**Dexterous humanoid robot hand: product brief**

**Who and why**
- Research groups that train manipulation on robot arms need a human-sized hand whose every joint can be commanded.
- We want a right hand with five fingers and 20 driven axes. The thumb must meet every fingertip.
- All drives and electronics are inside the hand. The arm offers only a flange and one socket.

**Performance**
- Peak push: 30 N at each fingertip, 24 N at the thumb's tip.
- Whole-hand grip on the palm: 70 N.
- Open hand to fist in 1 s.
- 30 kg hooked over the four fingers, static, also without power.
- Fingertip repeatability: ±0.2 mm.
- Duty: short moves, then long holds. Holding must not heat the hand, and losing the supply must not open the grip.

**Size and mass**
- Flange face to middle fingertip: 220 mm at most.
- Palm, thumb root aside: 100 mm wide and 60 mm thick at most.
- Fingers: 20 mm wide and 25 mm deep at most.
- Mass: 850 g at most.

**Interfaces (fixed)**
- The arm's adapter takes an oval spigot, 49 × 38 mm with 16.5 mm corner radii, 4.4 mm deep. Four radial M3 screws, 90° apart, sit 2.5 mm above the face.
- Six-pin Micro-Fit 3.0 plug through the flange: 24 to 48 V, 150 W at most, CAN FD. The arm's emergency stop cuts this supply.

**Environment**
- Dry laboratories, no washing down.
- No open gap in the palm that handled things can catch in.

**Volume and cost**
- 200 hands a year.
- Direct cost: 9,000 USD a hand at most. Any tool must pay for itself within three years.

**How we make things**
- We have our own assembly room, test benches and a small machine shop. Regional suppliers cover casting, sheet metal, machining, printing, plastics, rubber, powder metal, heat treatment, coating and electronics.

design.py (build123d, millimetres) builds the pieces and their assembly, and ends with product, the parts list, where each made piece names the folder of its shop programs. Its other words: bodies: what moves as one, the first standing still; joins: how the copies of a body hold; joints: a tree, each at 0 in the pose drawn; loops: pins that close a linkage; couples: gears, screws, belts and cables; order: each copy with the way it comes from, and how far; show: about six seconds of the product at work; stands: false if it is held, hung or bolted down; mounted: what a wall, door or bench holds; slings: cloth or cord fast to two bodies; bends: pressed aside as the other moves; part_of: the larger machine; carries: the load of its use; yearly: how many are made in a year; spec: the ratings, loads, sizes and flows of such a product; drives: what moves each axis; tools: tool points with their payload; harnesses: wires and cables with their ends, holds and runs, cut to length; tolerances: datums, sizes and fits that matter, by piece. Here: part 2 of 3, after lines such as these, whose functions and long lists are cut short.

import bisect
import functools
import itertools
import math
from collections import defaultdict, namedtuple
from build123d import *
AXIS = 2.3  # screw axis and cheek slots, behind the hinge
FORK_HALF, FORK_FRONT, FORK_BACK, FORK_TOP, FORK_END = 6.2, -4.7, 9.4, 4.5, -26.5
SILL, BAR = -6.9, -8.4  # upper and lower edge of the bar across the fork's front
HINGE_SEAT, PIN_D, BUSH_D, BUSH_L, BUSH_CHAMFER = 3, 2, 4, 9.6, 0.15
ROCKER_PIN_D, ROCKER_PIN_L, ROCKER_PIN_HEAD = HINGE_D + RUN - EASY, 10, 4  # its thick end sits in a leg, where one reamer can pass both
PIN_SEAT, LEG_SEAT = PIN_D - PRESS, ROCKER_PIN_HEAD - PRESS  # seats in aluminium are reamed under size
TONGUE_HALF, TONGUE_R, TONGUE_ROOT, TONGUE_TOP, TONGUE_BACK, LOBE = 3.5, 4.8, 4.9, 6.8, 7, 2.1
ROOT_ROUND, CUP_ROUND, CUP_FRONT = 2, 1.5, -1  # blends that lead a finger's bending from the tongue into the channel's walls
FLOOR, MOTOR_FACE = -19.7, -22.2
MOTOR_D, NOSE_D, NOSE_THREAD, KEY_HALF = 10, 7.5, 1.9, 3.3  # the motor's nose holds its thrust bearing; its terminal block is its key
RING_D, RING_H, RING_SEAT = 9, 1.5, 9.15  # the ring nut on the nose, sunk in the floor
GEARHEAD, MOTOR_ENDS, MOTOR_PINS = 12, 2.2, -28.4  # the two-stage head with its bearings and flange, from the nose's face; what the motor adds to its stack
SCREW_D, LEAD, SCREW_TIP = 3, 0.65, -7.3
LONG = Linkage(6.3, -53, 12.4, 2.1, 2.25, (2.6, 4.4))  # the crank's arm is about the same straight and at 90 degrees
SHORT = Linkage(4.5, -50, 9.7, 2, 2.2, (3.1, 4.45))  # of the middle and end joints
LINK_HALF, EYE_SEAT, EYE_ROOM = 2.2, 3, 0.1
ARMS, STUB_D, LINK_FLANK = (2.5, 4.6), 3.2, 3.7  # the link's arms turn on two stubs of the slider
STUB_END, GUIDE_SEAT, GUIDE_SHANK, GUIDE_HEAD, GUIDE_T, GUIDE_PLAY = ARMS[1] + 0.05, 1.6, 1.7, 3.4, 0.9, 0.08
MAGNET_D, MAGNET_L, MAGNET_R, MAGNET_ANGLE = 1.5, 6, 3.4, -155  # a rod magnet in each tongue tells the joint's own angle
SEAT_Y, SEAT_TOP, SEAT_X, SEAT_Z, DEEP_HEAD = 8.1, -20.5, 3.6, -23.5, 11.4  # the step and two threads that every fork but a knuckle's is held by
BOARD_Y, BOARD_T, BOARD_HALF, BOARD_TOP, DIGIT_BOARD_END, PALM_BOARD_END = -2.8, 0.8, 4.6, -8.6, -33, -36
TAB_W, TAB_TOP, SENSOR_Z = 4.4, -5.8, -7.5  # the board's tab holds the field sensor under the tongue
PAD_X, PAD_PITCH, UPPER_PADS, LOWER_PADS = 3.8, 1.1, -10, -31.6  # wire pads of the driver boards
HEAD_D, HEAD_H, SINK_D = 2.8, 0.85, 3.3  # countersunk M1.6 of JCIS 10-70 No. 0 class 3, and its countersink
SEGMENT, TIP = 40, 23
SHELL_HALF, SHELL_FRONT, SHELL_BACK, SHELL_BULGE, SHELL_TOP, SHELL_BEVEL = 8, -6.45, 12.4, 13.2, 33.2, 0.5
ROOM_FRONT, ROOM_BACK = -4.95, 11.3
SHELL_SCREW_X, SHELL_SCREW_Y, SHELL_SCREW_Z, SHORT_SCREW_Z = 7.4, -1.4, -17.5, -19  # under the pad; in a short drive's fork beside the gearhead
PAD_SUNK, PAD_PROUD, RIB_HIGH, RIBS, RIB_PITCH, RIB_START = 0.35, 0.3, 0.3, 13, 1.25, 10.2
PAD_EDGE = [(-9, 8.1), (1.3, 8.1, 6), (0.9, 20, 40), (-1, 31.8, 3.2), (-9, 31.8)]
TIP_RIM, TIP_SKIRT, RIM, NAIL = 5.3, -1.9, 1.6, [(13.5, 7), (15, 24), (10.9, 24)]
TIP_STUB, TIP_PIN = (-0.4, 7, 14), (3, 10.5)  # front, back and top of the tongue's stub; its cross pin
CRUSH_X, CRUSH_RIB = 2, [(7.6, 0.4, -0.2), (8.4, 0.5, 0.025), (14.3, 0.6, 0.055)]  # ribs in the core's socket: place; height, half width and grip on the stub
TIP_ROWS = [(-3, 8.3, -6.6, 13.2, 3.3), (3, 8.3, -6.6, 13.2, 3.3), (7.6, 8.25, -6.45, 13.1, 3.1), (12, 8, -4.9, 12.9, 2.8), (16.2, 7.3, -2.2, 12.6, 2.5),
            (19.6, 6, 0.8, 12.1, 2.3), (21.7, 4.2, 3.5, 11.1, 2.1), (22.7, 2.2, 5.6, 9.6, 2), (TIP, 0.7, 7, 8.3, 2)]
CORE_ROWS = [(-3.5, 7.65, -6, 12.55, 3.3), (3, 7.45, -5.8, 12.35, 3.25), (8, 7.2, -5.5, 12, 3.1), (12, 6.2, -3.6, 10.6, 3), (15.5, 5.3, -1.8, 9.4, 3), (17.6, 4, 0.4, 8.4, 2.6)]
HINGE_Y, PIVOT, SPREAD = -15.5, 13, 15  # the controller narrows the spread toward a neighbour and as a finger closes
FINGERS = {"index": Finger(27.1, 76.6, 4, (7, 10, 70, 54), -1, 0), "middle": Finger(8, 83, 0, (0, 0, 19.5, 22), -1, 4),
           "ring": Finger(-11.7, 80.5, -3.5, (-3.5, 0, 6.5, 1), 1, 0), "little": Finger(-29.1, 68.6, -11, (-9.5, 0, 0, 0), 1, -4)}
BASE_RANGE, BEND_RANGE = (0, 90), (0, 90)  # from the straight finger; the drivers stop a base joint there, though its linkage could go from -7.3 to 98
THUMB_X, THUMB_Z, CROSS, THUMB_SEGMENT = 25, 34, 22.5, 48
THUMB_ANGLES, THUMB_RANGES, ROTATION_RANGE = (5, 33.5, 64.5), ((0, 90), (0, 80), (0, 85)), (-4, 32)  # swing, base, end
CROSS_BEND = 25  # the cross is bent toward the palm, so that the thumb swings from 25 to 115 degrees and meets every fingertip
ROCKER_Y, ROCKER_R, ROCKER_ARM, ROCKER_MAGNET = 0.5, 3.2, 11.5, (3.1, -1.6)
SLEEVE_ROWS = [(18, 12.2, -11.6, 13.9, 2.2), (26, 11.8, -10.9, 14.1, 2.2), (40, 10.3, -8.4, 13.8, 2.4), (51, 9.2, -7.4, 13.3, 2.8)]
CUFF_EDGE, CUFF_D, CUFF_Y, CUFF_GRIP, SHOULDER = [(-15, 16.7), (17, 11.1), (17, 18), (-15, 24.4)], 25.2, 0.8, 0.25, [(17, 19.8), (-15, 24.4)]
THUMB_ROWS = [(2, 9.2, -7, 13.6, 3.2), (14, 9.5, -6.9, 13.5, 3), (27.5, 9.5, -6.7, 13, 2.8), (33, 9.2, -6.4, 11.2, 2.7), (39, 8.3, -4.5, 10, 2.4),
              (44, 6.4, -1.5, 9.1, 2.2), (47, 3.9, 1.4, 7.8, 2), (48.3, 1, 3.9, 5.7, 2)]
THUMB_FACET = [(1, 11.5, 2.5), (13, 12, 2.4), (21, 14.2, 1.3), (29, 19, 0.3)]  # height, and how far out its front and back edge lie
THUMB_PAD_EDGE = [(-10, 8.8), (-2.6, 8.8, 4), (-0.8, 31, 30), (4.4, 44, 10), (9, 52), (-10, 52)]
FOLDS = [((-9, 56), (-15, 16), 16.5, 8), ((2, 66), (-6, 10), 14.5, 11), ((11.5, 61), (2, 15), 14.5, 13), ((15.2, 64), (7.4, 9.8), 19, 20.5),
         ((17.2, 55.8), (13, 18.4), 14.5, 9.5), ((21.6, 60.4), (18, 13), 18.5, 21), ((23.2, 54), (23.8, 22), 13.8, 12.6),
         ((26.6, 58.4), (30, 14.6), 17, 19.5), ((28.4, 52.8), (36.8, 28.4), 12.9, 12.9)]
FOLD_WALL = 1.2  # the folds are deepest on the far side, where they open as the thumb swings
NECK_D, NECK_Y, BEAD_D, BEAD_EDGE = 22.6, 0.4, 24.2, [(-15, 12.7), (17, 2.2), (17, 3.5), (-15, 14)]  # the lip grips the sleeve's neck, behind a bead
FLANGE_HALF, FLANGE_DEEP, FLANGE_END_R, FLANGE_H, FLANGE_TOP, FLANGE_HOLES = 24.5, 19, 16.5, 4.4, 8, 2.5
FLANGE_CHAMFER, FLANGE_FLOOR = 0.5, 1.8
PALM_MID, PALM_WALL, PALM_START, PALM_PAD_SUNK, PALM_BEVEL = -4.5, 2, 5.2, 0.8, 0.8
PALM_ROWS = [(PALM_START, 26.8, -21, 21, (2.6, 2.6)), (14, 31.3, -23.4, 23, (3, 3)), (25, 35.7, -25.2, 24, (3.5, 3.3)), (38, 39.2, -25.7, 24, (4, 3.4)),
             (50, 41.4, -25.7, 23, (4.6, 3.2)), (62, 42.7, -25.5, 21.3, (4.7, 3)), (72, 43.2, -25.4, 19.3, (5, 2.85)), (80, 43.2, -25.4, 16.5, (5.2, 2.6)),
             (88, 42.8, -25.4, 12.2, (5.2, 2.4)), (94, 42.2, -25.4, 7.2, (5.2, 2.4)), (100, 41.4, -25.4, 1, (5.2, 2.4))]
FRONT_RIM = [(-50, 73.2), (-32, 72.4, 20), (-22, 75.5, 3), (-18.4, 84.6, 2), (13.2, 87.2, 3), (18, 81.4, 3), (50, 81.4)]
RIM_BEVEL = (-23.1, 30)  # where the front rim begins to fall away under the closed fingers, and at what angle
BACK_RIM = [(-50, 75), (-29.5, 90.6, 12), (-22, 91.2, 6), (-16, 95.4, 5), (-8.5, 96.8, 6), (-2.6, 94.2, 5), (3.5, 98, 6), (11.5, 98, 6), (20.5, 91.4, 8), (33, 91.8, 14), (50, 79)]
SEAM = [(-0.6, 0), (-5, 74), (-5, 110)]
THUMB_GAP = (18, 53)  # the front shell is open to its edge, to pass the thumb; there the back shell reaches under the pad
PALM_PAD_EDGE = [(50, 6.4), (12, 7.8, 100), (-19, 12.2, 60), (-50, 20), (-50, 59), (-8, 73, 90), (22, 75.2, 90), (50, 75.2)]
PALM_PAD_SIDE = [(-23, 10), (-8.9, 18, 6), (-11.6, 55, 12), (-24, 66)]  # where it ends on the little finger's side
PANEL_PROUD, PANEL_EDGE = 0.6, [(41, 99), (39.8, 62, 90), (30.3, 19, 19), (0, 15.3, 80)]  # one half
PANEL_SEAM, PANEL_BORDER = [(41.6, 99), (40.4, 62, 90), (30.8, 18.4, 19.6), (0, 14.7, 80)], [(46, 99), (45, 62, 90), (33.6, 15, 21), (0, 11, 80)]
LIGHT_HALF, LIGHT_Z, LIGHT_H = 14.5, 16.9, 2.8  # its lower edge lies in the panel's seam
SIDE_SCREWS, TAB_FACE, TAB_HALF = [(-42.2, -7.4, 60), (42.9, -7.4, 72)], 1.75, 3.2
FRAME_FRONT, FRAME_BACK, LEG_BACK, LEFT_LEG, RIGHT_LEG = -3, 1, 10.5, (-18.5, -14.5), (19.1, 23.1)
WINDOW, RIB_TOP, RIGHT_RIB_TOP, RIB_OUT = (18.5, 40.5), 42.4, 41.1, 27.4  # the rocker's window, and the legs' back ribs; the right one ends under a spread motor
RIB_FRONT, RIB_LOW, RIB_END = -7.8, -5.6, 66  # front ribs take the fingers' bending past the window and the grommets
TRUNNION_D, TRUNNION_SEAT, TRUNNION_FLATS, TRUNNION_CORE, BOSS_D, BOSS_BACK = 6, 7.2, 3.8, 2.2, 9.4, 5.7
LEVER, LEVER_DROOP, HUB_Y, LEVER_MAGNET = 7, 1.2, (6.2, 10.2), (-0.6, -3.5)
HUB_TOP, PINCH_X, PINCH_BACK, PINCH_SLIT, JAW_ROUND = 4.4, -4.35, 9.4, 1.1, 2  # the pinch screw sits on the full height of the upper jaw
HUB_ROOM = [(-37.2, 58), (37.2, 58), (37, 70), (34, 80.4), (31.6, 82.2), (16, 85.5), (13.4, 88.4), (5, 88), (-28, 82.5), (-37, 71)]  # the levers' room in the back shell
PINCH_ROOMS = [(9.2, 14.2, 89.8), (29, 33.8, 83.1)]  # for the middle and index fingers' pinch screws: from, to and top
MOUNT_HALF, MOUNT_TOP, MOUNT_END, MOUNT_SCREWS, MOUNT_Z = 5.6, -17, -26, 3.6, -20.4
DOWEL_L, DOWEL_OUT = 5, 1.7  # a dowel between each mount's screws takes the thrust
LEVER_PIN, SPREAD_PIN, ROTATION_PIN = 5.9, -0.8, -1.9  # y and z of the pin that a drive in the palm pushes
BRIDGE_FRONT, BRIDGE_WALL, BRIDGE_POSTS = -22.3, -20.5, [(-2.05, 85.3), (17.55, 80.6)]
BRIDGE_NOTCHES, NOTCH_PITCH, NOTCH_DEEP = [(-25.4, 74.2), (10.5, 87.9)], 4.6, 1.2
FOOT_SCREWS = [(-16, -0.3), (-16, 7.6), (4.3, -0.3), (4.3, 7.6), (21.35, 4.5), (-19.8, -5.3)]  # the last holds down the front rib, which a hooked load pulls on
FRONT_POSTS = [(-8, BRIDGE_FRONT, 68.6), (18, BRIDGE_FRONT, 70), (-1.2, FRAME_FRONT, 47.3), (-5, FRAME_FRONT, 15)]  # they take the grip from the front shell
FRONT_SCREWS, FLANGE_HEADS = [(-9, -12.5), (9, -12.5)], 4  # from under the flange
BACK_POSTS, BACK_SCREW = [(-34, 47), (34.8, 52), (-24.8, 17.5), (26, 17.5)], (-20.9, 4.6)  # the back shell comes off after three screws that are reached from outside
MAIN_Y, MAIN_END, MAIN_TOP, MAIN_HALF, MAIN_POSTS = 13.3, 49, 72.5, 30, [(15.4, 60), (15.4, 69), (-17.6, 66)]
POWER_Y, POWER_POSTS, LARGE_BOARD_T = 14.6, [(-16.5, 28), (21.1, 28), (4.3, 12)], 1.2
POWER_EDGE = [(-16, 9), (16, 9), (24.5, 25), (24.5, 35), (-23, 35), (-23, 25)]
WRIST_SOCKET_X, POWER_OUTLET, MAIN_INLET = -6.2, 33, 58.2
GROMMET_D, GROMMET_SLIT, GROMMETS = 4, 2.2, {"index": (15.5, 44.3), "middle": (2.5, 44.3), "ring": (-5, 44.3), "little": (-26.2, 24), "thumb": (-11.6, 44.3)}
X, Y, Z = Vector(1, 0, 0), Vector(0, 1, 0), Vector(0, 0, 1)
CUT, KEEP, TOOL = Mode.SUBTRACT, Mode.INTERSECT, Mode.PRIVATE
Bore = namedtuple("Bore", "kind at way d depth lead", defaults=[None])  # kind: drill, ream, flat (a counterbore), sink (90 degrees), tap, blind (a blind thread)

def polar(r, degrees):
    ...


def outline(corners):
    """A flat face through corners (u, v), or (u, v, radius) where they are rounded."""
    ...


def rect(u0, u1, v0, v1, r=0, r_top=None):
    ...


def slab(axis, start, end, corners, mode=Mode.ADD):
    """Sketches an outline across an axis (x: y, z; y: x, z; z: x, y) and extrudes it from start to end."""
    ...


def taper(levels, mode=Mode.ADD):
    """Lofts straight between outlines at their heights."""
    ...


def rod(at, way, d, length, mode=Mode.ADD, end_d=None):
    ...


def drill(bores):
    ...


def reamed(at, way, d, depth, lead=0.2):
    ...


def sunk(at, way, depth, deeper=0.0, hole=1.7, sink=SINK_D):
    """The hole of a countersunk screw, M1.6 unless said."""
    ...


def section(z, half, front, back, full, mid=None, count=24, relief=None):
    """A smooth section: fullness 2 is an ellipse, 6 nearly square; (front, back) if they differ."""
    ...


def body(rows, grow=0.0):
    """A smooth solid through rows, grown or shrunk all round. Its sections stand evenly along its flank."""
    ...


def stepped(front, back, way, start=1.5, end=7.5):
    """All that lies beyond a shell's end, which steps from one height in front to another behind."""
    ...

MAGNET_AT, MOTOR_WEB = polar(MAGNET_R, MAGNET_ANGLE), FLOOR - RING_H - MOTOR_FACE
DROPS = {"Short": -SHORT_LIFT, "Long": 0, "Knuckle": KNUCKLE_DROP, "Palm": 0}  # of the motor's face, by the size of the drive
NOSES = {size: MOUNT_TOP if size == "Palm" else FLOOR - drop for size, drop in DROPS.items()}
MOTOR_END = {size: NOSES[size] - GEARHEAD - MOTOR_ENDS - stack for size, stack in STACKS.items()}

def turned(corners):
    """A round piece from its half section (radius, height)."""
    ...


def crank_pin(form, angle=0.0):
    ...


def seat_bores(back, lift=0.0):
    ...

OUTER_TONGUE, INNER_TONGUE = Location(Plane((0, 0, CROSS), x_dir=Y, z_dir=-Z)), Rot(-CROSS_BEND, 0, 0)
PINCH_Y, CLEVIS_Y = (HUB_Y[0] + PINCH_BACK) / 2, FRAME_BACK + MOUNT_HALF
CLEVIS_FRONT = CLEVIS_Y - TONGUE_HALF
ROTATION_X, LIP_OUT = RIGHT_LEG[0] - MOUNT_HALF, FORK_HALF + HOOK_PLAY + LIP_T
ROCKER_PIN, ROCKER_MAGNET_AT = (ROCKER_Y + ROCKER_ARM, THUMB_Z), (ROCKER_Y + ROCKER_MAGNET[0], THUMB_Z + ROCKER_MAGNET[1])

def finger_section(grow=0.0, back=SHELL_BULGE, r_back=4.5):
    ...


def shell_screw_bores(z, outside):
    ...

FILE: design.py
def make_finger_pad():
    with BuildPart() as ribs:  # they fill an oval
        for k in range(RIBS):
            z, out = RIB_START + k * RIB_PITCH, math.sqrt(1 - ((k - 5.6) / 6.9) ** 2)
            slab("y", -8, -2, rect(-7.6 * out ** 0.7, 7.6 * out ** 0.7, z - 0.35, z + 0.35, 0.35))
        slab("z", 0, 40, finger_section(PAD_PROUD + RIB_HIGH), KEEP)
    with BuildPart() as pad:
        slab("x", -9, 9, PAD_EDGE)
        slab("z", 0, 40, finger_section(PAD_PROUD), KEEP)
        add(ribs.part)
        slab("z", 0, 40, finger_section(-PAD_SUNK), CUT)
    return pad.part


CORE_BORES = [Bore("drill", (SHELL_HALF, *TIP_PIN), -X, PIN_D + 0.05, 2 * SHELL_HALF)]


def make_tip_core(bores=CORE_BORES):
    front, back, top = TIP_STUB
    with BuildPart() as core:
        add(body(TIP_ROWS))
        slab("x", -10, 10, stepped(TIP_RIM + RIM, TIP_SKIRT + RIM, 1, 2.3, 8.3), CUT)
        add(body(CORE_ROWS))
        slab("x", -10, 10, stepped(TIP_RIM, TIP_SKIRT, -1), CUT)
        taper([(-3, rect(-6.47, 6.47, ROOM_FRONT - 0.1, FORK_BACK + 1.2, 3.6, 2.8)), (TONGUE_TOP, rect(-6.35, 6.35, ROOM_FRONT, FORK_BACK + 1, 3.6, 2.8))], CUT)
        taper([(TONGUE_TOP, rect(-3.65, 3.65, front - 0.15, back + 0.15)), (top + 0.2, rect(-3.55, 3.55, front - 0.05, back + 0.05))], CUT)
        for x, (y, way) in itertools.product((-CRUSH_X, CRUSH_X), ((front, 1), (back, -1))):  # crush ribs keep the tip from rocking on its pin
            taper([(z, rect(x - half, x + half, y - way * 0.3, y + way * grip)) for z, half, grip in CRUSH_RIB])
        slab("x", -3.6, 3.6, [(front - 1.6, TONGUE_TOP - 0.4), (front + 0.4, TONGUE_TOP - 0.4), (front + 0.4, TONGUE_TOP + 1.6)], CUT)  # lead-in, clear of the stub's root
        drill(bores)
    return core.part


def ridges(rows, grow, lines, back):
    """Fingerprint ridges on the front of a body: each line is a spline through (x, z), or an oval (z, half width, half height)."""
    w, faces = 0.25, []
    for line in lines:
        if isinstance(line, list):
            path = Edge.make_spline([Vector(*p) for p in line])
            a, b = ([path @ (k / 12) + (path % (k / 12)).cross(Z) * (s * w) for k in range(13)] for s in (-1, 1))
            faces.append(Face(Wire([Edge.make_spline(a), Edge.make_line(a[-1], b[-1]), Edge.make_spline(b[::-1]), Edge.make_line(b[0], a[0])])))
        else:
            outer, inner = (Wire([Edge.make_ellipse(line[1] + s * w, line[2] + s * w, Plane((0, line[0], 0)))]) for s in (1, -1))
            faces.append(Face(outer, [inner]))
    with BuildPart() as lines_part:
        extrude([Pos(0, back, 0) * (Plane.XZ * f) for f in faces], 20, dir=-Y)
        add(body(rows, grow), mode=KEEP)
    return lines_part.part


def make_tip_cap():
    whorl = [(6.9, 1.3 + 1.15 * k, 1.7 + 1.3 * k) for k in range(4)]
    arches = []
    for k, half in enumerate((7.5, 7.4, 7.2, 6.9, 6.4, 5.7, 4.6)):
        z, drop = 13.9 + 1.22 * k, 4.2 - 0.55 * k
        arches.append([(-half, z - drop), (-half * 0.6, z - drop * 0.5), (0, z), (half * 0.6, z - drop * 0.5), (half, z - drop)])
    with BuildPart() as cap:
        add(body(TIP_ROWS))
        add(ridges(TIP_ROWS, 0.22, whorl + arches, 6))
        slab("x", -10, 10, stepped(TIP_RIM + RIM, TIP_SKIRT + RIM, -1, 2.3, 8.3), CUT)
        slab("x", -10, 10, NAIL, CUT)
        add(body(CORE_ROWS), mode=CUT)
    return cap.part


def make_thumb_sleeve():
    with BuildPart() as sleeve:
        add(body(SLEEVE_ROWS))
        slab("x", -15, 15, SHOULDER + [(-15, 0), (17, 0)], CUT)
        for d, edge in ((NECK_D, BEAD_EDGE[:2] + SHOULDER), (BEAD_D, BEAD_EDGE)):
            add(slab("x", -15, 15, edge, TOOL) & Solid.make_cylinder(d / 2, 30, Plane((0, NECK_Y, 0))))
        slab("x", -14, 14, stepped(THUMB_SEGMENT - 7, THUMB_SEGMENT + 2, 1), CUT)
        for s in (-1, 1):  # facets toward the knuckle
            taper([(z, [(s * (13 + out), 2.6), (s * 20, 17), (s * (3.4 + out), 17)]) for z, out in ((27, 2.2), (52, -0.1))], CUT)
        slab("z", 0, THUMB_SEGMENT - 5, rect(-6.35, 6.35, ROOM_FRONT, FORK_BACK + 0.2, 2.7, 2), CUT)
        slab("z", THUMB_SEGMENT - 11, 55, rect(-6.45, 6.45, ROOM_FRONT - 0.1, ROOM_BACK, 2.7, 3), CUT)
        drill(shell_screw_bores(-SHELL_SCREW_Z, 13))
    return sleeve.part


def make_thumb_cuff():
    with BuildPart() as cuff:
        rod((0, CUFF_Y, 0), Z, CUFF_D, 30)
        slab("x", -15, 15, CUFF_EDGE, KEEP)
        rod((0, NECK_Y, 0), Z, NECK_D - 2 * CUFF_GRIP, 30, CUT)  # stretched over the sleeve's neck and its screws
    return cuff.part

def make_thumb_tip():
    with BuildPart() as recess:
        slab("x", -12, 12, THUMB_PAD_EDGE)
        add(body(THUMB_ROWS, -0.7), mode=CUT)
    with BuildPart() as tip:
        add(body(THUMB_ROWS))
        add(recess.part, mode=CUT)
        slab("x", -12, 12, stepped(7.7, 4.4, -1, 0.5, 5.5), CUT)
        for s in (-1, 1):  # facets along the back, which sweep round to it under the hump
            loft([Pos(0, 0, z) * outline([(s * front, 3), (s * 30, 17), (s * back, 17)]) for z, front, back in THUMB_FACET], mode=CUT)
        slab("x", -12, 12, [(13.9, 2), (12.2, 25.5, 3), (15, 28), (15, 2)], CUT)  # the back is flat up to a hump
        slab("z", 0, -SEAT_TOP, rect(-6.35, 6.35, ROOM_FRONT, FORK_BACK + 0.1, 2.9, 2), CUT)
        slab("z", 0, 0.3 - FORK_END, rect(-6.35, 6.35, ROOM_FRONT, SEAT_Y, 2.9, 1), CUT)
        slab("z", 0, 0.5 - MOTOR_END["Short"], rect(-5.3, 5.3, -4.3, 7.6, 1.6, 4), CUT)
        slab("z", 0, 2.5 - FORK_END, rect(-5.2, 5.2, ROOM_FRONT - 0.1, 0, 1.4, 0), CUT)  # clear of the driver's parts
        drill(seat_bores(DEEP_HEAD, -2 * SEAT_Z) + [Bore("flat", (s * SEAT_X, DEEP_HEAD, -SEAT_Z), Y, SINK_D + 0.1, 3) for s in (-1, 1)])  # screws in its back
    return tip.part


def make_thumb_pad():
    with BuildPart() as pad:
        add(body(THUMB_ROWS, PAD_PROUD))
        add(ridges(THUMB_ROWS, PAD_PROUD + 0.22, [(35.5 - 0.45 * k, 1 + 0.95 * k, 1.8 + 1.6 * k) for k in range(8)], 3))
        slab("x", -12, 12, THUMB_PAD_EDGE, KEEP)
        add(body(THUMB_ROWS, -0.7), mode=CUT)
    return pad.part


# ---- The palm's skin
def flutes(x, z):
    """How far the back sinks between the knuckles."""
    middle, pitch = FINGERS["middle"].x, 20.5
    return 1.5 * min(max((z - 62) / 28, 0), 1) * math.sin(math.pi * (x - middle) / pitch) ** 2 * (abs(x + 2) < 1.5 * pitch)


@functools.cache
def palm(grow=0.0, lift=0.0):
    wires = [section(z, half + grow, front - grow, back + lift + grow * (1.25 if z > 85 else 1), full, PALM_MID, 72, flutes) for z, half, front, back, full in PALM_ROWS]
    return Solid.make_loft(wires)


def oval(grow):
    """The wrist's outline: an oblong with wide round corners."""
    half, deep, r = FLANGE_HALF + grow, FLANGE_DEEP + grow, FLANGE_END_R + grow
    return rect(-half, half, -deep, deep, r)


def pad_field():
    with BuildPart() as field:
        slab("y", -45, 0, PALM_PAD_EDGE)
        slab("x", -50, 51, [(-46, 0), (-2.6, 0), (-6, 60, 8), (-8, 66, 8), (-18, 80), (-46, 80)], KEEP)
        slab("x", -51, -28, PALM_PAD_SIDE + [(5, 66), (5, 10)], CUT)
    return field.part


def palm_wall(side, *raised):
    """The hollow palm on one side of the seam, with a collar round the flange."""
    with BuildPart() as room:
        add(palm(-PALM_WALL))
        slab("z", 0, FLANGE_TOP - 0.5, rect(-50, 50, -40, 40), CUT)
    with BuildPart() as half:
        slab("x", -50, 50, SEAM + [(40 * side, 110), (40 * side, 0)])
        if side > 0:
            slab("x", 20, 50, rect(-6.2, 0, THUMB_GAP[0] + 0.3, THUMB_GAP[1] - 0.3))
    with BuildPart() as recess:
        add(pad_field())
        add(palm(-PALM_PAD_SUNK), mode=CUT)
    with BuildPart() as bevel:  # round the wrist's edge
        z, wide, front, back, full = PALM_ROWS[0]
        slab("z", z - 0.1, z + PALM_BEVEL, rect(-40, 40, -30, 30))
        add(Solid.make_loft([section(z + up, wide + out, front - out, back + out, full, PALM_MID) for up, out in ((-0.2, -PALM_BEVEL - 0.2), (PALM_BEVEL + 0.2, PALM_BEVEL + 0.2))]), mode=CUT)
    with BuildPart() as wall:
        add([palm(), *raised])
        add(half.part, mode=KEEP)
        slab("y", -40, 40, (BACK_RIM if side > 0 else FRONT_RIM) + [(50, 110), (-50, 110)], CUT)
        add(room.part, mode=CUT)
        slab("z", 0, FLANGE_TOP + 0.3, oval(-0.85), CUT)
        add(recess.part, mode=CUT)
        add(bevel.part, mode=CUT)
    return wall.part


def side_tab(screw, play=0.0):
    """The back shell's tab that reaches under a side screw."""
    x, y, z = screw
    face, front = TAB_FACE, y - TAB_HALF - play
    corners = [(face, front), (5.3, front), (5.3, 3), (1.7, 3), (0.7, -3.8), (face, -3.8)]
    with BuildPart() as tab:
        slab("z", z - TAB_HALF - play, z + TAB_HALF + play, [(x - math.copysign(u, x), v) for u, v in corners])
    return tab.part


def make_front_shell():
    with BuildPart() as posts:
        for x, y, z in FRONT_POSTS:
            rod((x, y, z), -Y, 4, 30)
        for x, y in FRONT_SCREWS:
            slab("z", FLANGE_TOP, FLANGE_TOP + 7, rect(x - 2.6, x + 2.6, -30, y + 2.6, 0, 2.6))
        add(palm(-1.4), mode=KEEP)
    with BuildPart() as shell:
        add(palm_wall(-1))
        add(posts.part)
        extrude(Pos(0, RIM_BEVEL[0], 0) * (Plane.XZ * outline(FRONT_RIM + [(50, 110), (-50, 110)])), 5, dir=(0, *polar(1, 180 + RIM_BEVEL[1])), mode=CUT)
        slab("y", -40, 5, rect(20, 70, *THUMB_GAP), CUT)  # the thumb's opening, under the bellows
        slab("y", -40, -6.8, [(12.5, 11, 2), (70, 11), (70, 63), (33, 63, 8), (12.5, 44, 8)], CUT)
        for screw in SIDE_SCREWS:
            out = X * math.copysign(1, screw[0])
            add(side_tab(screw, 0.3), mode=CUT)
            drill([Bore("drill", screw, -out, 2.2, 3), Bore("flat", screw, out, 4.6, 3), Bore("sink", screw, -out, 4.4, 1.15)])
        drill([Bore("drill", (x, y, FLANGE_TOP), Z, 1.7, 8) for x, y in FRONT_SCREWS])
    return shell.part


def light_edge(play=0.0):
    x, low, high = LIGHT_HALF - play, LIGHT_Z - LIGHT_H / 2 + play, LIGHT_Z + LIGHT_H / 2 - play
    return [(-x, low + 1.3, 0.7), (0, low - 0.5, 70), (x, low + 1.3, 0.7), (x - 0.4, high + 1.3, 0.9), (0, high - 0.5, 70), (0.4 - x, high + 1.3, 0.9)]


def make_back_shell():
    with BuildPart() as panel:  # the raised shield, with a seam and a border round it and two creases that run toward the wrist
        for edge, start, mode in ((PANEL_BORDER, 2, Mode.ADD), (PANEL_SEAM, -8, CUT), (PANEL_EDGE, -8, Mode.ADD)):
            slab("y", start, 40, edge + [(-c[0], *c[1:]) for c in edge[-2::-1]], mode)
        for s in (-1, 1):
            slab("y", 0, 41, [(s * 23, 69), (s * 17, 40, 60), (s * 12.4, 29), (s * 12.9, 28.8), (s * 17.6, 39.9, 60), (s * 23.5, 68.9)], CUT)
        add(palm(0.25, PANEL_PROUD), mode=KEEP)
    with BuildPart() as posts:
        for x, z in BACK_POSTS:
            rod((x, FRAME_BACK, z), Y, 5, 30)
            rod((x, FRAME_BACK, z), -Y, 2.2, 2.5, end_d=1.8)
        slab("z", FLANGE_TOP, FLANGE_TOP + 6.5, rect(-40, BACK_SCREW[0] + 2.1, BACK_SCREW[1] - 2.6, 30, 2))
        add(palm(-1.4), mode=KEEP)
    with BuildPart() as shell:
        add(palm_wall(1, panel.part))
        add(posts.part)
        slab("x", -50, -33, [(-6, 72.2), (0.5, 79.5, 3), (1.5, 100), (-6, 100)], CUT)  # the rim falls to the front shell's
        slab("x", 36, 50, [(-6, 80.6), (-0.5, 84, 3), (0.5, 100), (-6, 100)], CUT)
        for screw in SIDE_SCREWS:
            add(side_tab(screw))
            rod(screw, X * -screw[0], 3, 6, CUT)  # for a heat-set insert M2
        slab("y", 15, 30, light_edge(), CUT)
        slab("y", MAIN_Y, MAIN_Y + LARGE_BOARD_T + 0.3, [(u + math.copysign(0.3, u), v + 0.3) for u, v in MAIN_EDGE], CUT)  # reliefs for the main board and its sockets
        slab("y", MAIN_Y, MAIN_Y + LARGE_BOARD_T + 3.2, rect(0.9 - MAIN_HALF, MAIN_HALF - 0.9, MAIN_END - 3, MAIN_END + 5.4), CUT)
        slab("y", FRAME_BACK, HUB_Y[1] + 0.35, HUB_ROOM, CUT)
        for *ends, top in PINCH_ROOMS:
            slab("x", *ends, [(HUB_Y[0], top), (PINCH_BACK - 0.2, top), (PINCH_BACK + 0.3, top - 0.9), (PINCH_BACK + 0.3, top - 5), (HUB_Y[0], top - 5)], CUT)
        drill([Bore("drill", (*BACK_SCREW, FLANGE_TOP), Z, 1.7, 8)])
    return shell.part


def make_light_strip():
    with BuildPart() as strip:
        slab("y", 15, 30, light_edge(0.15))
        add(palm(0.35, PANEL_PROUD), mode=KEEP)
        add(palm(-PALM_WALL), mode=CUT)
    return strip.part


SWING_PLACE = Location(Plane((THUMB_X, HINGE_Y, THUMB_Z), x_dir=-Z, z_dir=X))
CROSS_PLACE = SWING_PLACE * Rot(THUMB_ANGLES[0] + CROSS_BEND, 0, 0)
THUMB_PLANE = Pos(THUMB_X, HINGE_Y, 0) * Rot(0, 0, -THUMB_ANGLES[0] - CROSS_BEND)


def fold(along):
    """The bellows' oval at a place along FOLDS: (reach, how far out) of its top, bottom, near and far side."""
    k = min(int(along), len(FOLDS) - 2)
    t, ends = along - k, [[top, (bottom[0], -bottom[1]), *(((top[0] + bottom[0]) / 2, side) for side in sides)] for top, bottom, *sides in FOLDS[k:k + 2]]
    return [(a[0] + (b[0] - a[0]) * t, a[1] + (b[1] - a[1]) * (1 - math.cos(math.pi * t)) / 2) for a, b in zip(*ends)]


def bellows(wall=0.0):
    """The bellows' outside, or with a wall the room inside it: ovals that swell and shrink from fold to fold."""
    last, wires = len(FOLDS) - 1, []
    flanks, r, (cos, sin) = list(zip(*(fold(k / 40) for k in range(40 * last + 1)))), NECK_D / 2 - CUFF_GRIP, polar(1, THUMB_ANGLES[1])
    for along in (k / 6 for k in range(6 * last + (4 if wall else 1))):
        oval_at = fold(along)
        if wall and along > last - 0.4:  # the lip's bore
            oval_at = [(u, s * THUMB_Z + (s * ((u - CROSS) * sin - NECK_Y) + r) / cos if s else r) for (u, _), s in zip(oval_at, (1, -1, 0, 0))]
        elif wall:
            oval_at = [(u, min(out - math.sqrt(wall ** 2 - (at - u) ** 2) for at, out in flank if abs(at - u) < wall)) for (u, _), flank in zip(oval_at, flanks)]
        (u0, high), (u1, low), (_, near), (_, far) = oval_at
        top, bottom = Vector(u0, 0, high), Vector(u1, 0, -low)
        centre = (top + bottom) / 2 + Y * (far - near) / 2
        ring = [centre + Y * c * (near + far) / 2 + (top - bottom) * s / 2 for c, s in (polar(1, 30 * j - 90) for j in range(12))]
        wires.append(Wire([Edge.make_spline(ring, periodic=True, parameters=list(range(13)))]))
    return THUMB_PLANE * Solid.make_loft(wires)


def pad_outside():
    with BuildPart() as outside:
        add(pad_field())
        add(palm(PAD_PROUD), mode=KEEP)
        add(bellows())
    return outside.part


def pad_inside():
    with BuildPart() as inside:
        add(palm(-PALM_PAD_SUNK))
        add(bellows(FOLD_WALL))
    return inside.part


def make_palm_pad():
    """The palm's soft skin, in one piece with the thumb's bellows."""
    with BuildPart() as pad:
        add(pad_outside())
        add(pad_inside(), mode=CUT)
    return pad.part


# ---- The palm's structure
FLANGE_BORES = [*[Bore("blind", Vector(0, 0, FLANGE_HOLES) - way * reach, way, 3, 3.5) for way, reach in ((X, FLANGE_HALF), (-X, FLANGE_HALF), (Y, FLANGE_DEEP), (-Y, FLANGE_DEEP))],
                *[b for spots, hole, head in ((FOOT_SCREWS, 2.8, 4.8), ([*FRONT_SCREWS, BACK_SCREW], 2.3, 4.3)) for x, y in spots
                  for b in (Bore("drill", (x, y, 0), Z, hole, FLANGE_TOP), Bore("flat", (x, y, 0), Z, head, FLANGE_HEADS))]]


def make_wrist_flange():
    with BuildPart() as flange:
        slab("z", 0, FLANGE_H, oval(0))  # the spigot that the arm's adapter takes, with four radial M3 threads
        chamfer(flange.edges().group_by(Axis.Z)[0], FLANGE_CHAMFER)
        slab("z", FLANGE_H, FLANGE_TOP, oval(-1))
        slab("z", 0, FLANGE_TOP, rect(WRIST_SOCKET_X - 6.9, WRIST_SOCKET_X + 6.9, POWER_Y - 12.7, POWER_Y + 0.4, 1.6), CUT)  # for a Micro-Fit 2x3 plug and its latch
        rod((ROTATION_X, ROCKER_PIN[0] - LEVER_PIN + AXIS, 0), Z, MOTOR_D + 0.8, FLANGE_TOP, CUT)  # room for the rotation drive
        slab("z", FLANGE_FLOOR, FLANGE_TOP, rect(ROTATION_X - 5.3, ROTATION_X + 5.1, 1, 7, 1.6), CUT)
        drill(FLANGE_BORES)
    return flange.part


def lever_place(finger):
    return Pos(finger.x, 0, finger.z) * Rot(0, finger.angles[0], 0)


def spread_place(finger):
    """A spread drive hangs on the frame's back, under its lever's pin."""
    pin = Pos(finger.x, CLEVIS_Y, finger.z) * Rot(0, finger.rest, 0) * Pos(finger.side * LEVER, 0, -LEVER_DROOP)
    return Pos(pin.position) * Rot(0, finger.lean, 0) * Rot(0, 0, -90 * finger.side) * Pos(0, -LEVER_PIN, -SPREAD_PIN)


ROTATION_PLACE = Pos(ROTATION_X, ROCKER_PIN[0] - LEVER_PIN, ROCKER_PIN[1] - ROTATION_PIN)


def point(place, x=0.0, y=0.0, z=0.0):
    return (place * Pos(x, y, z)).position


def mount_spots(place, through, offsets=(-MOUNT_SCREWS, MOUNT_SCREWS)):
    """Where the heads of a motor mount's screws lie: on the frame's front, or outside its right leg. Its dowel lies midway."""
    spots = [point(place, 0, AXIS + offset, MOUNT_Z) for offset in offsets]
    return [Vector(p.X, FRAME_FRONT, p.Z) if through == Y else Vector(RIGHT_LEG[1], p.Y, p.Z) for p in spots]


def mount_bores(place, through):
    """Two M2 screws, and the seat of the dowel between them."""
    dowel = mount_spots(place, through, [0])[0]
    seat = reamed(dowel + Y * FRAME_T, -Y, PIN_SEAT, FRAME_T) if through == Y else reamed(dowel, through, PIN_SEAT, FRAME_T)
    return [b for p in mount_spots(place, through) for b in sunk(p, through, FRAME_T, hole=2.2, sink=3.8)] + seat


FRAME_T = FRAME_BACK - FRAME_FRONT
MIDDLE_POST, RIGHT_POST = rect(1.5, 6.8, FLANGE_TOP, 15, 0, 1), rect(*RIGHT_LEG, 12.5, 31, 1)
FRAME_BORES = [*[b for f in FINGERS.values() for b in reamed((f.x, FRAME_FRONT, f.z), Y, TRUNNION_SEAT, BOSS_BACK - FRAME_FRONT, 0.3)],
               *[b for f in FINGERS.values() for b in mount_bores(spread_place(f), Y)], *mount_bores(ROTATION_PLACE, -X),
               *reamed((RIB_OUT, ROCKER_Y, THUMB_Z), -X, LEG_SEAT, RIB_OUT - LEFT_LEG[0] + 1),  # both legs in line, in one pass
               *[b for x, z in BRIDGE_POSTS for b in sunk((x, FRAME_BACK, z), -Y, FRAME_T)],
               *[Bore("drill", (x, FRAME_FRONT, z), Y, 2.4, FRAME_T) for x, z in BACK_POSTS],
               *[Bore("drill", (x, FRAME_BACK, z), -Y, GROMMET_D, FRAME_T) for x, z in GROMMETS.values()],
               *[Bore("blind", (x, MAIN_Y, z), -Y, 2, 3.4) for x, z in MAIN_POSTS], *[Bore("blind", (x, POWER_Y, z), -Y, 2, 3.4) for x, z in POWER_POSTS],
               *[Bore("blind", (x, y, FLANGE_TOP), Z, 2.5, 4.6) for x, y in FOOT_SCREWS]]


def make_palm_frame():
    (l0, l1), (r0, r1) = LEFT_LEG, RIGHT_LEG
    with BuildPart() as frame:
        slab("y", FRAME_FRONT, FRAME_BACK, [(-23, FLANGE_TOP), (r1, FLANGE_TOP), (28.6, 15.5, 2), (28.6, 20, 5), (RIB_OUT, 24, 6), (RIB_OUT, 38, 6), (37.8, 47.5, 3), (37.8, 58, 5),
                                            (33.5, 70, 10), (33.5, 83, 5), (18, 84, 5), (13, 89.5, 5), (-18, 86.5, 5), (-20.5, 75, 3.2), (-35.3, 75, 5), (-35.3, 54, 4), (-37.5, 50, 2),
                                            (-36.9, 43, 3), (-31, 24, 10), (-27, 14, 5)])
        slab("y", FRAME_FRONT, FRAME_BACK, rect(l1, r0, *WINDOW, 2.1), CUT)  # the rocker's window
        slab("y", FRAME_BACK, LEG_BACK, [(l0, FLANGE_TOP), (l1 + 1.3, FLANGE_TOP), (l1 + 1.3, 15, 1), (l1, 18.5, 3), (l1, THUMB_Z, 1), (l0, THUMB_Z, 1)])
        slab("y", FRAME_BACK, ROCKER_Y + 3.5, rect(l0, l1, 30, RIB_TOP, 1))
        slab("y", FRAME_BACK, POWER_Y, RIGHT_POST)
        slab("y", FRAME_BACK, LEG_BACK - 2.5, [(r0, FLANGE_TOP), (r1 + 0.6, FLANGE_TOP), (r1 + 0.6, 12.4), (r1, 13), (r1, 20.5, 2.1), (RIB_OUT, 24, 1), (RIB_OUT, RIGHT_RIB_TOP, 1), (r0, RIGHT_RIB_TOP, 1)])
        slab("y", FRAME_BACK, POWER_Y, MIDDLE_POST)
        slab("y", RIB_FRONT, FRAME_FRONT, [(-22.3, FLANGE_TOP), (-17.3, FLANGE_TOP), (-17.3, 39.5, 4), (-14.5, 43, 4), (-14.5, RIB_END, 1.5), (-17.8, RIB_END, 1.5),
                                           (-18.8, 48.8, 2.1), (-27.5, 46, 3), (-27.5, 32, 4), (-23.2, 27.5, 4), (-23.2, 14, 6)])
        slab("y", RIB_LOW, FRAME_FRONT, rect(r0, RIB_OUT, 32.5, 50, 1))
        slab("y", RIB_FRONT, FRAME_FRONT, [(r0, 41.3, 1), (RIB_OUT, 41.3, 1), (RIB_OUT, 52, 6), (25.25, 56, 6), (25.25, RIB_END - 1, 1.5), (22.15, RIB_END - 1, 1.5), (22.15, 56, 6), (r0, 52, 6)])
        for (x, z), top in [(p, MAIN_Y) for p in MAIN_POSTS] + [(POWER_POSTS[0], POWER_Y)]:
            rod((x, FRAME_BACK, z), Y, 3.9, top - FRAME_BACK)
        for f in FINGERS.values():
            rod((f.x, FRAME_BACK, f.z), Y, BOSS_D, BOSS_BACK - FRAME_BACK)
        slab("x", r0 - 3, 32, rect(-4, -1, 24.6, 31), CUT)  # clears the swing fork
        slab("y", ROCKER_Y - 2.1, FRAME_BACK, [(-40, THUMB_Z - 2.2), (l0, THUMB_Z - 2.2, 2.1), (l0, THUMB_Z + 2.2, 2.1), (-40, THUMB_Z + 2.2)], CUT)  # the way in for the rocker's pin
        for x, z in GROMMETS.values():  # a lead comes out of its hole sideways, with its plugs on
            slab("y", FRAME_FRONT, FRAME_BACK, rect(x - GROMMET_SLIT / 2, x + GROMMET_SLIT / 2, z - 4.5, z) if z > WINDOW[1] else rect(x - 8, x, z - GROMMET_SLIT / 2, z + GROMMET_SLIT / 2), CUT)
        for place in map(spread_place, FINGERS.values()):  # the ribs give way to the mounts' screws, and to the drill under a dowel
            for spot in mount_spots(place, Y):
                rod(spot, -Y, 4.2, FRAME_FRONT - RIB_FRONT, CUT)
            rod(*mount_spots(place, Y, [0]), -Y, PIN_D - 0.2, 1, CUT)
        drill(FRAME_BORES)
    return frame.part


BRIDGE_BORES = [Bore("blind", (x, FRAME_FRONT, z), -Y, 1.6, 4.6) for x, z in BRIDGE_POSTS]


def make_knuckle_bridge():
    """The stepped rail in front of the knuckles, with a web between each two fingers."""
    with BuildPart() as bridge:
        slab("y", BRIDGE_FRONT, BRIDGE_WALL, [(-30, 66.4, 1), (30, 66.4, 1), (30, 80.2, 1), (19.7, 80.2, 1.6), (17.6, 87.9, 1), (-3.8, 87.9, 0.5), (-4.2, 85.3, 1.6),
                                              (-20.8, 85.3, 0.5), (-20.8, 74.6, 1.6), (-30, 73.2, 1)])
        for x, z in BRIDGE_POSTS:
            slab("y", BRIDGE_WALL, FRAME_FRONT, rect(x - 1.55, x + 1.55, z - 3.4, z + 1.6, 1.2))
        slab("y", BRIDGE_WALL, -9, rect(-20.8, -19.7, 76.4, 84.4, 0.4))
        for (x, z), s in itertools.product(BRIDGE_NOTCHES, (-1, 1)):  # pairs of round reliefs in the rail's edge
            rod((x + s * NOTCH_PITCH / 2, BRIDGE_FRONT, z), Y, 3.2, NOTCH_DEEP, CUT)
        drill(BRIDGE_BORES)
    return bridge.part


# ---- Circuit boards, bare, in their own plane
MOTOR_PIN_SPOTS = [((k - 2) * PAD_PITCH, MOTOR_PINS + row * PAD_PITCH / 2) for row in (1, -1) for k in range(5)]


def board(edge, thickness, holes, d):
    with BuildPart() as plate:
        slab("z", 0, thickness, edge)
        drill([Bore("drill", (x, y, 0), Z, d, thickness) for x, y in holes])
    return plate.part


DIGIT_EDGE, PALM_EDGE = ([(s * x, z) for s in (1, -1) for x, z in [(BOARD_HALF, end), (BOARD_HALF, BOARD_TOP), (TAB_W / 2 + 0.6, BOARD_TOP), (TAB_W / 2, BOARD_TOP + 0.6), (TAB_W / 2, TAB_TOP)][::s]]
                         for end in (DIGIT_BOARD_END, PALM_BOARD_END))
MAIN_EDGE = [(s * x, z) for s in (1, -1) for x, z in [(MAIN_HALF, MAIN_END), (MAIN_HALF, MAIN_TOP - 4.5), (MAIN_HALF - 3, MAIN_TOP)][::s]]


def from_behind(points):
    return [(-x, z) for x, z, *_ in points]


def make_digit_driver():
    return board(DIGIT_EDGE, BOARD_T, MOTOR_PIN_SPOTS, 0.5)


def make_palm_driver():
    return board(PALM_EDGE, BOARD_T, MOTOR_PIN_SPOTS, 0.5)


def make_main_board():
    return board(MAIN_EDGE, LARGE_BOARD_T, from_behind(MAIN_POSTS), 2.2)


def make_power_board():
    return board(from_behind(POWER_EDGE), LARGE_BOARD_T, from_behind(POWER_POSTS), 2.2)

# ---- Bought parts
def make_gearmotor(size):
    """A two-stage planetary head with the thrust bearing in its nose, and behind a seam the brushless motor, with pins for three phases, the Hall sensors and the winding's thermistor."""
    nose, face, seam, end, r = NOSES[size], MOTOR_FACE - DROPS[size], NOSES[size] - GEARHEAD, MOTOR_END[size], MOTOR_D / 2
    with BuildPart() as case:
        add(Pos(0, AXIS, 0) * turned([(0, end), (r, end, CUP_ROUND - 0.1), (r, seam - 0.1), (r - 0.1, seam), (r, seam + 0.1), (r, face, 0.2), (NOSE_D / 2, face), (NOSE_D / 2, nose - 0.15),
                                      (NOSE_D / 2 - 0.15, nose), (SCREW_D / 2 + 0.1, nose), (SCREW_D / 2 + 0.1, nose - 0.2), (1, nose - 0.2), (1, nose - 2.5), (0, nose - 2.5)]))
        slab("x", 0.05 - KEY_HALF, KEY_HALF - 0.05, rect(BOARD_Y, -1, MOTOR_PINS - 1.1, face - 0.1))
        slab("x", -2, 2, rect(BOARD_Y, -1, seam - 1, face - 0.1))  # over the leads from the motor to its pins
        for x, z in MOTOR_PIN_SPOTS:
            rod((x, BOARD_Y, z), -Y, 0.35, BOARD_T + 0.3)
    return case.part


def make_lead_screw(nose=FLOOR, tip=SCREW_TIP):
    r = SCREW_D / 2
    return turned([(0, nose - 2.5), (1, nose - 2.5), (1, nose - 0.1), (r, nose - 0.1), (r, tip - 0.1), (r - 0.1, tip), (0, tip)])


def make_motor_nut():
    """It has four slots for a tube spanner, which passes over the screw."""
    with BuildPart() as nut:
        add(make_washer(NOSE_D, RING_D, RING_H))
        with BuildSketch(Plane.XY.offset(RING_H)):
            with PolarLocations(RING_D / 2, 4, 45):
                Rectangle(3, 1.2)
        extrude(amount=-0.5, mode=CUT)
    return nut.part


def make_pin(d, length, c=0.1):
    return turned([(0, 0), (d / 2 - c, 0), (d / 2, c), (d / 2, length - c), (d / 2 - c, length), (0, length)])


def make_rocker_pin():
    head, r, step = ROCKER_PIN_HEAD / 2, ROCKER_PIN_D / 2, ROCKER_PIN_L - FRAME_T
    return turned([(0, 0), (r - 0.3, 0), (r, 0.3), (r, step), (head - 0.2, step), (head, step + 0.2), (head, ROCKER_PIN_L), (0, ROCKER_PIN_L)])


def make_washer(bore, d, thickness):
    return turned(rect(bore / 2, d / 2, 0, thickness))


def make_insulating_sheet():
    with BuildPart() as sheet:
        slab("y", 0, 0.2, rect(-9, 9, -3, 3))
    return sheet.part


def make_grommet():
    r, bore = GROMMET_D / 2, 0.76
    return turned([(bore, -0.5), (r + 0.6, -0.5), (r + 0.6, 0), (r, 0), (r, FRAME_T), (r + 0.6, FRAME_T), (r + 0.6, FRAME_T + 0.5), (bore, FRAME_T + 0.5)])


def make_screw(d, length, head, high, drive, deep=0.0):
    """A countersunk screw has no height over the work, and its length includes the head, which is so deep."""
    r, tip = d / 2, d * 0.12
    top = [(r, 0), (head / 2, 0), (head / 2, high, high / 4), (0, high)] if high else [(r, -deep), (head / 2, head / 2 - r - deep), (head / 2, 0), (0, 0)]
    with BuildPart() as screw:
        add(turned([(0, -length), (r - tip, -length), (r, tip - length), *top]))
        with BuildSketch(Plane.XY.offset(high)):
            if drive == "socket":
                RegularPolygon(0.43 * d, 6)
            else:
                Rectangle(head if drive == "slot" else d, d / 4)
            if drive == "cross":
                Rectangle(d / 4, d)
        extrude(amount=-max(0.55 * high, 0.45), mode=CUT)
    return screw.part


# ---- Where every copy stands, what holds it, and the order of assembly
PLACES, BODIES = defaultdict(list), defaultdict(list, palm=[])
JOINS, JOINTS, LOOPS, COUPLES, DRIVES, TOOLS, LOADS, HOOKED, DRIVERS, TONGUES, LEVERS = [], [], [], [], [], [], [], [], {}, {}, {}
HOOK_LOAD = 294  # the greatest load, 30 kg, hangs square on the four middle segments; the screws hold it without current
FORMS = {size: SHORT if size == "Short" else LONG for size in DROPS}


def put(steps, piece, place, on, way=None, travel=30, join=None):
    """Places the next copy of a piece on a body, adds the step that brings it, and joins it to a copy that is there."""
    PLACES[piece].append(place)
    name = f"{piece}-{len(PLACES[piece])}"
    BODIES[on].append(name)
    steps.append({"put": [name], **({"from": way, "travel": travel} if way else {})})
    if join:
        JOINS.append([name, *join])
    return name


def bring(steps, name, group, way, travel):
    steps += [{"group": name, "steps": group}, {"put": ["@" + name], "from": way, "travel": travel}]


def toward(place, way):
    return point(place, *way) - place.position


def aimed(place, at, way):
    return place * Location(Plane(at, z_dir=way))


def fasten(steps, screw, place, at, out, on, travel=14):
    return put(steps, screw, aimed(place, at, out), on, toward(place, out), travel)


def press(steps, pin, length, place, at, on, into, side=1):
    """Presses a pin or bush along x until its middle stands at that point."""
    return put(steps, pin, aimed(place, Vector(at) - X * (side * length / 2), X * side), on, toward(place, X * side), length + 5, (into, "press"))


def link_place(place, slider_z, crank):
    return place * Pos(0, AXIS, slider_z) * Rot(math.degrees(math.atan2(AXIS - crank[0], crank[1] - slider_z)), 0, 0)


def motor_in(steps, name, place, on, housing, size):
    """Puts a gearmotor's nose through the floor of a fork or mount, and draws it tight with the ring nut (1.8 N m). Gives the housing, and the motor's two parts."""
    held = put(steps, housing, place, on)
    motor = put(steps, f"{size} gearmotor", place, on, toward(place, -Z), 24)
    screw = put([], f"{size} drive screw", place * Pos(0, AXIS, 0), f"{name} screw")
    steps[-1]["put"].append(screw)
    fasten(steps, "Motor nut", place, (0, AXIS, NOSES[size] - RING_H), Z, on, 30)
    return held, [motor, screw]


def linkage(steps, name, place, slider_z, crank, size, way):
    """Closes the link's halves over the slider's stubs and the eye's bush, clamps them, and brings the whole. The motor is run to draw the slider onto its screw."""
    group, link, on, form = [], link_place(place, slider_z, crank), f"{name} link", FORMS[size]
    tapped, plain = ("Short tapped link", "Short link") if form == SHORT else ("Tapped link", "Link")
    slider = put(group, "Knuckle slider" if size == "Knuckle" else "Slider", place * Pos(0, 0, slider_z), f"{name} slider")
    half = put(group, tapped, link, on, toward(place, -X), 6)
    bush = press(group, "Eye bush", 2 * LINK_HALF, link, (0, 0, form.link), on, half)
    put(group, plain, link, on, toward(place, X), 6, (bush, "press"))
    fasten(group, "Link screw", link, (LINK_FLANK, *form.screw), X, on)
    bring(steps, f"{name} linkage", group, way, 16)
    return slider


def fit_driver(steps, name, piece, place, on, housing, motor):
    """The wires from the next joint come out of the fork's open front, and are soldered first. Then the tab is tucked behind the bar, and the board swung onto the motor's pins."""
    DRIVERS[name] = put(steps, piece, place * Pos(0, BOARD_Y, 0) * Rot(90, 0, 0), on, toward(place, -Y), 8, (motor, "solder")), place
    if not housing.startswith("Motor mount"):
        tilt = 15 if housing.startswith("Short") else 8  # so that the parts underneath pass the fork's floor
        steps[-1] = {"put": steps[-1]["put"], "turn": {"at": point(place, 0, BOARD_Y - BOARD_T, BAR), "axis": toward(place, X), "angle": -tilt},
                     "path": [toward(place, (0, *polar(3.2, -90 - tilt))), toward(place, Y * -8)]}
    JOINS.append([DRIVERS[name][0], housing, "glue"])  # by a heat-conducting adhesive tape


def axis(name, place, on, moves, at, about, limits, slider_z, crank, stroke, slider, by, peak, speed):
    """A driven hinge, with the slider, link and screw that follow it."""
    up, across = toward(place, Z), toward(place, X)
    JOINTS.extend([
        {"name": name, "type": "hinge", "on": on, "moves": moves, "at": at, "axis": about, "range": limits},
        {"name": f"{name} slider", "type": "slide", "on": on, "moves": f"{name} slider", "at": point(place, 0, AXIS, slider_z), "axis": up, "range": stroke},
        {"name": f"{name} link", "type": "hinge", "on": f"{name} slider", "moves": f"{name} link", "at": point(place, 0, AXIS, slider_z), "axis": across},
        {"name": f"{name} screw", "type": "hinge", "on": on, "moves": f"{name} screw", "at": point(place, 0, AXIS, FLOOR - 2), "axis": up}])
    LOOPS.append({"between": [f"{name} link", moves], "at": point(place, 0, *crank), "axis": across})
    COUPLES.append({"follows": f"{name} screw", "drive": f"{name} slider", "ratio": -360 / LEAD, "between": [by[1], slider]})
    DRIVES.append({"joint": name, "by": by, "rated": round(peak / 3, 2), "peak": peak, "speed": speed, "brake": False})


def slider_height(crank, form):
    return crank[1] - math.sqrt(form.link ** 2 - (AXIS - crank[0]) ** 2)


def guide_pins(steps, name, place, slider_z, slider):
    for s in (-1, 1):
        put(steps, "Guide pin", place * Pos(s * STUB_END, AXIS, slider_z) * Rot(0, 90 * s, 0), f"{name} slider", toward(place, X * s), 8, (slider, "glue"))


def magnet(steps, place, at, on, into):
    put(steps, "Magnet", aimed(place, Vector(at) - X * MAGNET_L / 2, X), on, toward(place, X), 12, (into, "glue"))


def hinge(steps, name, place, angle, limits, fork_on, tongue_on, tongue_copy, size, driver, peak, speed):
    """Hangs the linkage on a tongue, then brings the fork with its motor, and pins them."""
    form, group = FORMS[size], []
    crank = crank_pin(form, angle)
    z, TONGUES[name] = slider_height(crank, form), tongue_copy
    press(steps, "Hinge bush", BUSH_L, place, (0, 0, 0), tongue_on, tongue_copy)
    magnet(steps, place * Rot(angle, 0, 0), (0, *MAGNET_AT), tongue_on, tongue_copy)
    slider = linkage(steps, name, place, z, crank, size, toward(place * Rot(angle, 0, 0), -Z))
    press(steps, "Link pin", 2 * TONGUE_HALF, place, (0, *crank), tongue_on, tongue_copy)
    fork, by = motor_in(group, name, place, fork_on, "Fork" if size == "Long" else f"{size} fork", size)
    bring(steps, f"{name} drive", group, toward(place, -Z), 28)
    press(steps, "Hinge pin", 2 * FORK_HALF, place, (0, 0, 0), fork_on, fork)
    guide_pins(steps, name, place, z, slider)
    fit_driver(steps, name, driver, place, fork_on, fork, by[0])
    stroke = [slider_height(crank_pin(form, a + over), form) - z for a, over in zip(limits, (-0.5, 0.5))]
    axis(name, place, fork_on, tongue_on, place.position, toward(place, X), [a - angle for a in limits], z, crank, stroke, slider, by, peak, speed)


def hang_lever(steps, knuckle, f):
    """A finger's lever is set over the link's eye, and pinned to it on the bench."""
    place, (x, z) = lever_place(f), LEVER_MAGNET
    LEVERS[knuckle] = put(steps, "Spread lever" if f.side > 0 else "Mirrored lever", place, knuckle, toward(place, Z), 12)
    put(steps, "Link pin", aimed(place, (f.side * LEVER, CLEVIS_FRONT, -LEVER_DROOP), Y), knuckle, Y, 10, (LEVERS[knuckle], "press"))
    put(steps, "Lever magnet", aimed(place, (f.side * x, HUB_Y[0], z), Y), knuckle, Y, 8, (LEVERS[knuckle], "glue"))


def lever_drive(steps, name, place, pin, driver, through, moves, at, about, limits, stroke, peak, speed, spreads=None):
    """Builds a drive on a motor mount, with its link toward that lever's pin, and screws it to the frame. A drive that spreads a finger brings the lever with it."""
    local, group = point(place.inverse(), *pin), []
    crank = (local.Y, local.Z)
    z = slider_height(crank, LONG)
    mount, by = motor_in(group, name, place, "palm", "Motor mount", "Palm")
    slider = linkage(group, name, place, z, crank, "Palm", toward(place, Z))
    guide_pins(group, name, place, z, slider)
    if spreads:
        hang_lever(group, moves, spreads)
    fit_driver(group, name, driver, place, "palm", mount, by[0])
    dowel = mount_spots(place, through, [0])[0] + through * (FRAME_T + DOWEL_OUT - DOWEL_L)
    bring(steps, f"{name} drive", group, Y, 30)
    put(steps, "Mount dowel", aimed(Location(), dowel, through), "palm", Y if through == Y else X, 14, ("Palm frame-1", "press"))
    if through == Y:  # a spread drive is set down over its dowel
        steps.insert(-2, steps.pop())
    for spot in mount_spots(place, through):
        fasten(steps, "Mount screw", Location(), spot, -through, "palm")
    axis(name, place, "palm", moves, at, about, limits, z, crank, stroke, slider, by, peak, speed)


def screw_on(steps, place, screw, back, on):
    for s in (-1, 1):
        fasten(steps, screw, place, (s * SEAT_X, back, SEAT_Z), Y, on)


def cover(steps, piece, place, fork_place, on, screw_z):
    """Slides a shell over a fork from the motor's end, and screws it on from both sides."""
    shell = put(steps, piece, place, on, toward(fork_place, -Z), 50)
    for s in (-1, 1):
        fasten(steps, "Sunk screw 3", fork_place, (s * SHELL_SCREW_X, SHELL_SCREW_Y, screw_z), X * s, on)
    return shell


def tool(on, place, z, newtons):
    """A digit's tip with its peak force. A third of that is what it carries without end."""
    TOOLS.append({"on": on, "at": point(place, 0, 0, z), "payload_kg": newtons / 30})
    LOADS.append({"on": on, "at": point(place, 0, 0, z), "newtons": newtons, "way": toward(place, Y)})


def finger(name, f):
    """Builds a finger from its tip inward. Gives its steps."""
    (spread, *bends), steps, forks, links = f.angles, [], [], []
    place = Pos(f.x, HINGE_Y, f.z) * Rot(0, spread, 0) * Pos(0, 0, PIVOT)
    for angle in bends:
        forks.append(place)
        links.append(place * Rot(angle, 0, 0))
        place = links[-1] * Pos(0, 0, SEGMENT)
    parts = [f"{name} {part}" for part in ("knuckle", "first segment", "middle segment", "tip")]
    held = put(steps, "Tip tongue", links[2], parts[3])
    core = put(steps, "Tip core", links[2], parts[3], toward(links[2], Z), 22)
    press(steps, "Tip pin", 12, links[2], (0, *TIP_PIN), parts[3], held)
    put(steps, "Tip cap", links[2], parts[3], toward(links[2], Z), 24, (core, "glue"))
    tool(core, links[2], TIP - 4, 30)
    for k, joint, channel, shell, peak in ((2, "end", "Middle carrier", "Middle shell", 0.75), (1, "middle", "Segment carrier", "First shell", 2)):
        hinge(steps, f"{name} {joint} bend", forks[k], bends[k], BEND_RANGE, parts[k], parts[k + 1], held, "Short", "Digit driver", peak, 136.8)
        held = put(steps, channel, links[k - 1], parts[k], toward(forks[k], Y), 18)
        screw_on(steps, forks[k], "Sunk screw 3", FORK_BACK, parts[k])
        if joint == "end":
            HOOKED.append({"on": [held], "newtons": HOOK_LOAD / len(FINGERS), "way": toward(links[1], Y)})
        shell = cover(steps, shell, links[k - 1], forks[k], parts[k], SHORT_SCREW_Z)
        put(steps, "Finger pad", links[k - 1], parts[k], toward(forks[k], -Y), 12, (shell, "glue"))
    hinge(steps, f"{name} base bend", forks[0], bends[0], BASE_RANGE, parts[0], parts[1], held, "Knuckle", "Digit driver", 3.3, 136.8)
    return steps


def thumb():
    """Builds the thumb outward from its cross, then adds the swing drive and the rocker. Its two outer forks face the palm."""
    steps, place, inner, flip = [], CROSS_PLACE * OUTER_TONGUE, "thumb cross", Rot(0, 180, 0)
    cross = put(steps, "Thumb cross", CROSS_PLACE, inner)
    held = cross
    for k, name, outer, size, peak in ((1, "thumb base bend", "thumb first segment", "Long", 2.3), (2, "thumb end bend", "thumb tip", "Short", 1.2)):
        place *= Rot(-THUMB_ANGLES[k], 0, 0)
        hinge(steps, name, place, THUMB_ANGLES[k], THUMB_RANGES[k], outer, inner, held, size, "Digit driver", peak, 132.6)
        JOINTS[-4].update({"on": inner, "moves": outer, "axis": toward(place, -X)})
        if k == 1:
            held = put(steps, "Thumb carrier", place * Pos(0, 0, -THUMB_SEGMENT), outer, toward(place, Y), 18)
            screw_on(steps, place, "Sunk screw 3", FORK_BACK, outer)
            shell = cover(steps, "Thumb sleeve", place * flip, place, outer, SHELL_SCREW_Z)
            put(steps, "Thumb cuff", place * flip, outer, toward(place, -Z), 45, (shell, "press"))
        else:
            shell = put(steps, "Thumb tip", place * flip, outer, toward(place, -Z), 50)
            screw_on(steps, place, "Sunk screw 5", DEEP_HEAD, outer)
            put(steps, "Thumb pad", place * flip, outer, toward(place, (0, -0.8, -0.6)), 45, (shell, "glue"))
        place, inner = place * Pos(0, 0, -THUMB_SEGMENT), outer
    tool(shell, place, 5, 24)
    hinge(steps, "thumb swing", SWING_PLACE, THUMB_ANGLES[0], THUMB_RANGES[0], "thumb rocker", "thumb cross", cross, "Long", "Palm driver", 3, 107.2)
    rocker = put(steps, "Thumb rocker", Location(), "thumb rocker", Y, 10)
    screw_on(steps, SWING_PLACE, "Sunk screw 5", DEEP_HEAD, "thumb rocker")
    magnet(steps, Location(), (ROTATION_X, *ROCKER_MAGNET_AT), "thumb rocker", rocker)
    for s, x in ((-1, LEFT_LEG[1]), (1, RIGHT_LEG[0])):
        fasten(steps, "Sunk screw 3", SWING_PLACE, (s * SHELL_SCREW_X, SHELL_SCREW_Y, SHELL_SCREW_Z), X * s, "thumb rocker")
        press(steps, "Hinge bush", BUSH_L, Location(), (x - s * (BUSH_L / 2 + 0.05), ROCKER_Y, THUMB_Z), "thumb rocker", rocker, s)
    return steps


def clamp_lever(steps, knuckle, f):
    """The trunnion has entered the lever, which is pushed against the thrust washer, and pinched there."""
    JOINS.append([LEVERS[knuckle], f"Knuckle fork-{len(PLACES['Knuckle fork'])}", "clamp"])
    fasten(steps, "Pinch screw", lever_place(f), (f.side * PINCH_X, PINCH_Y, HUB_TOP), Z, knuckle)
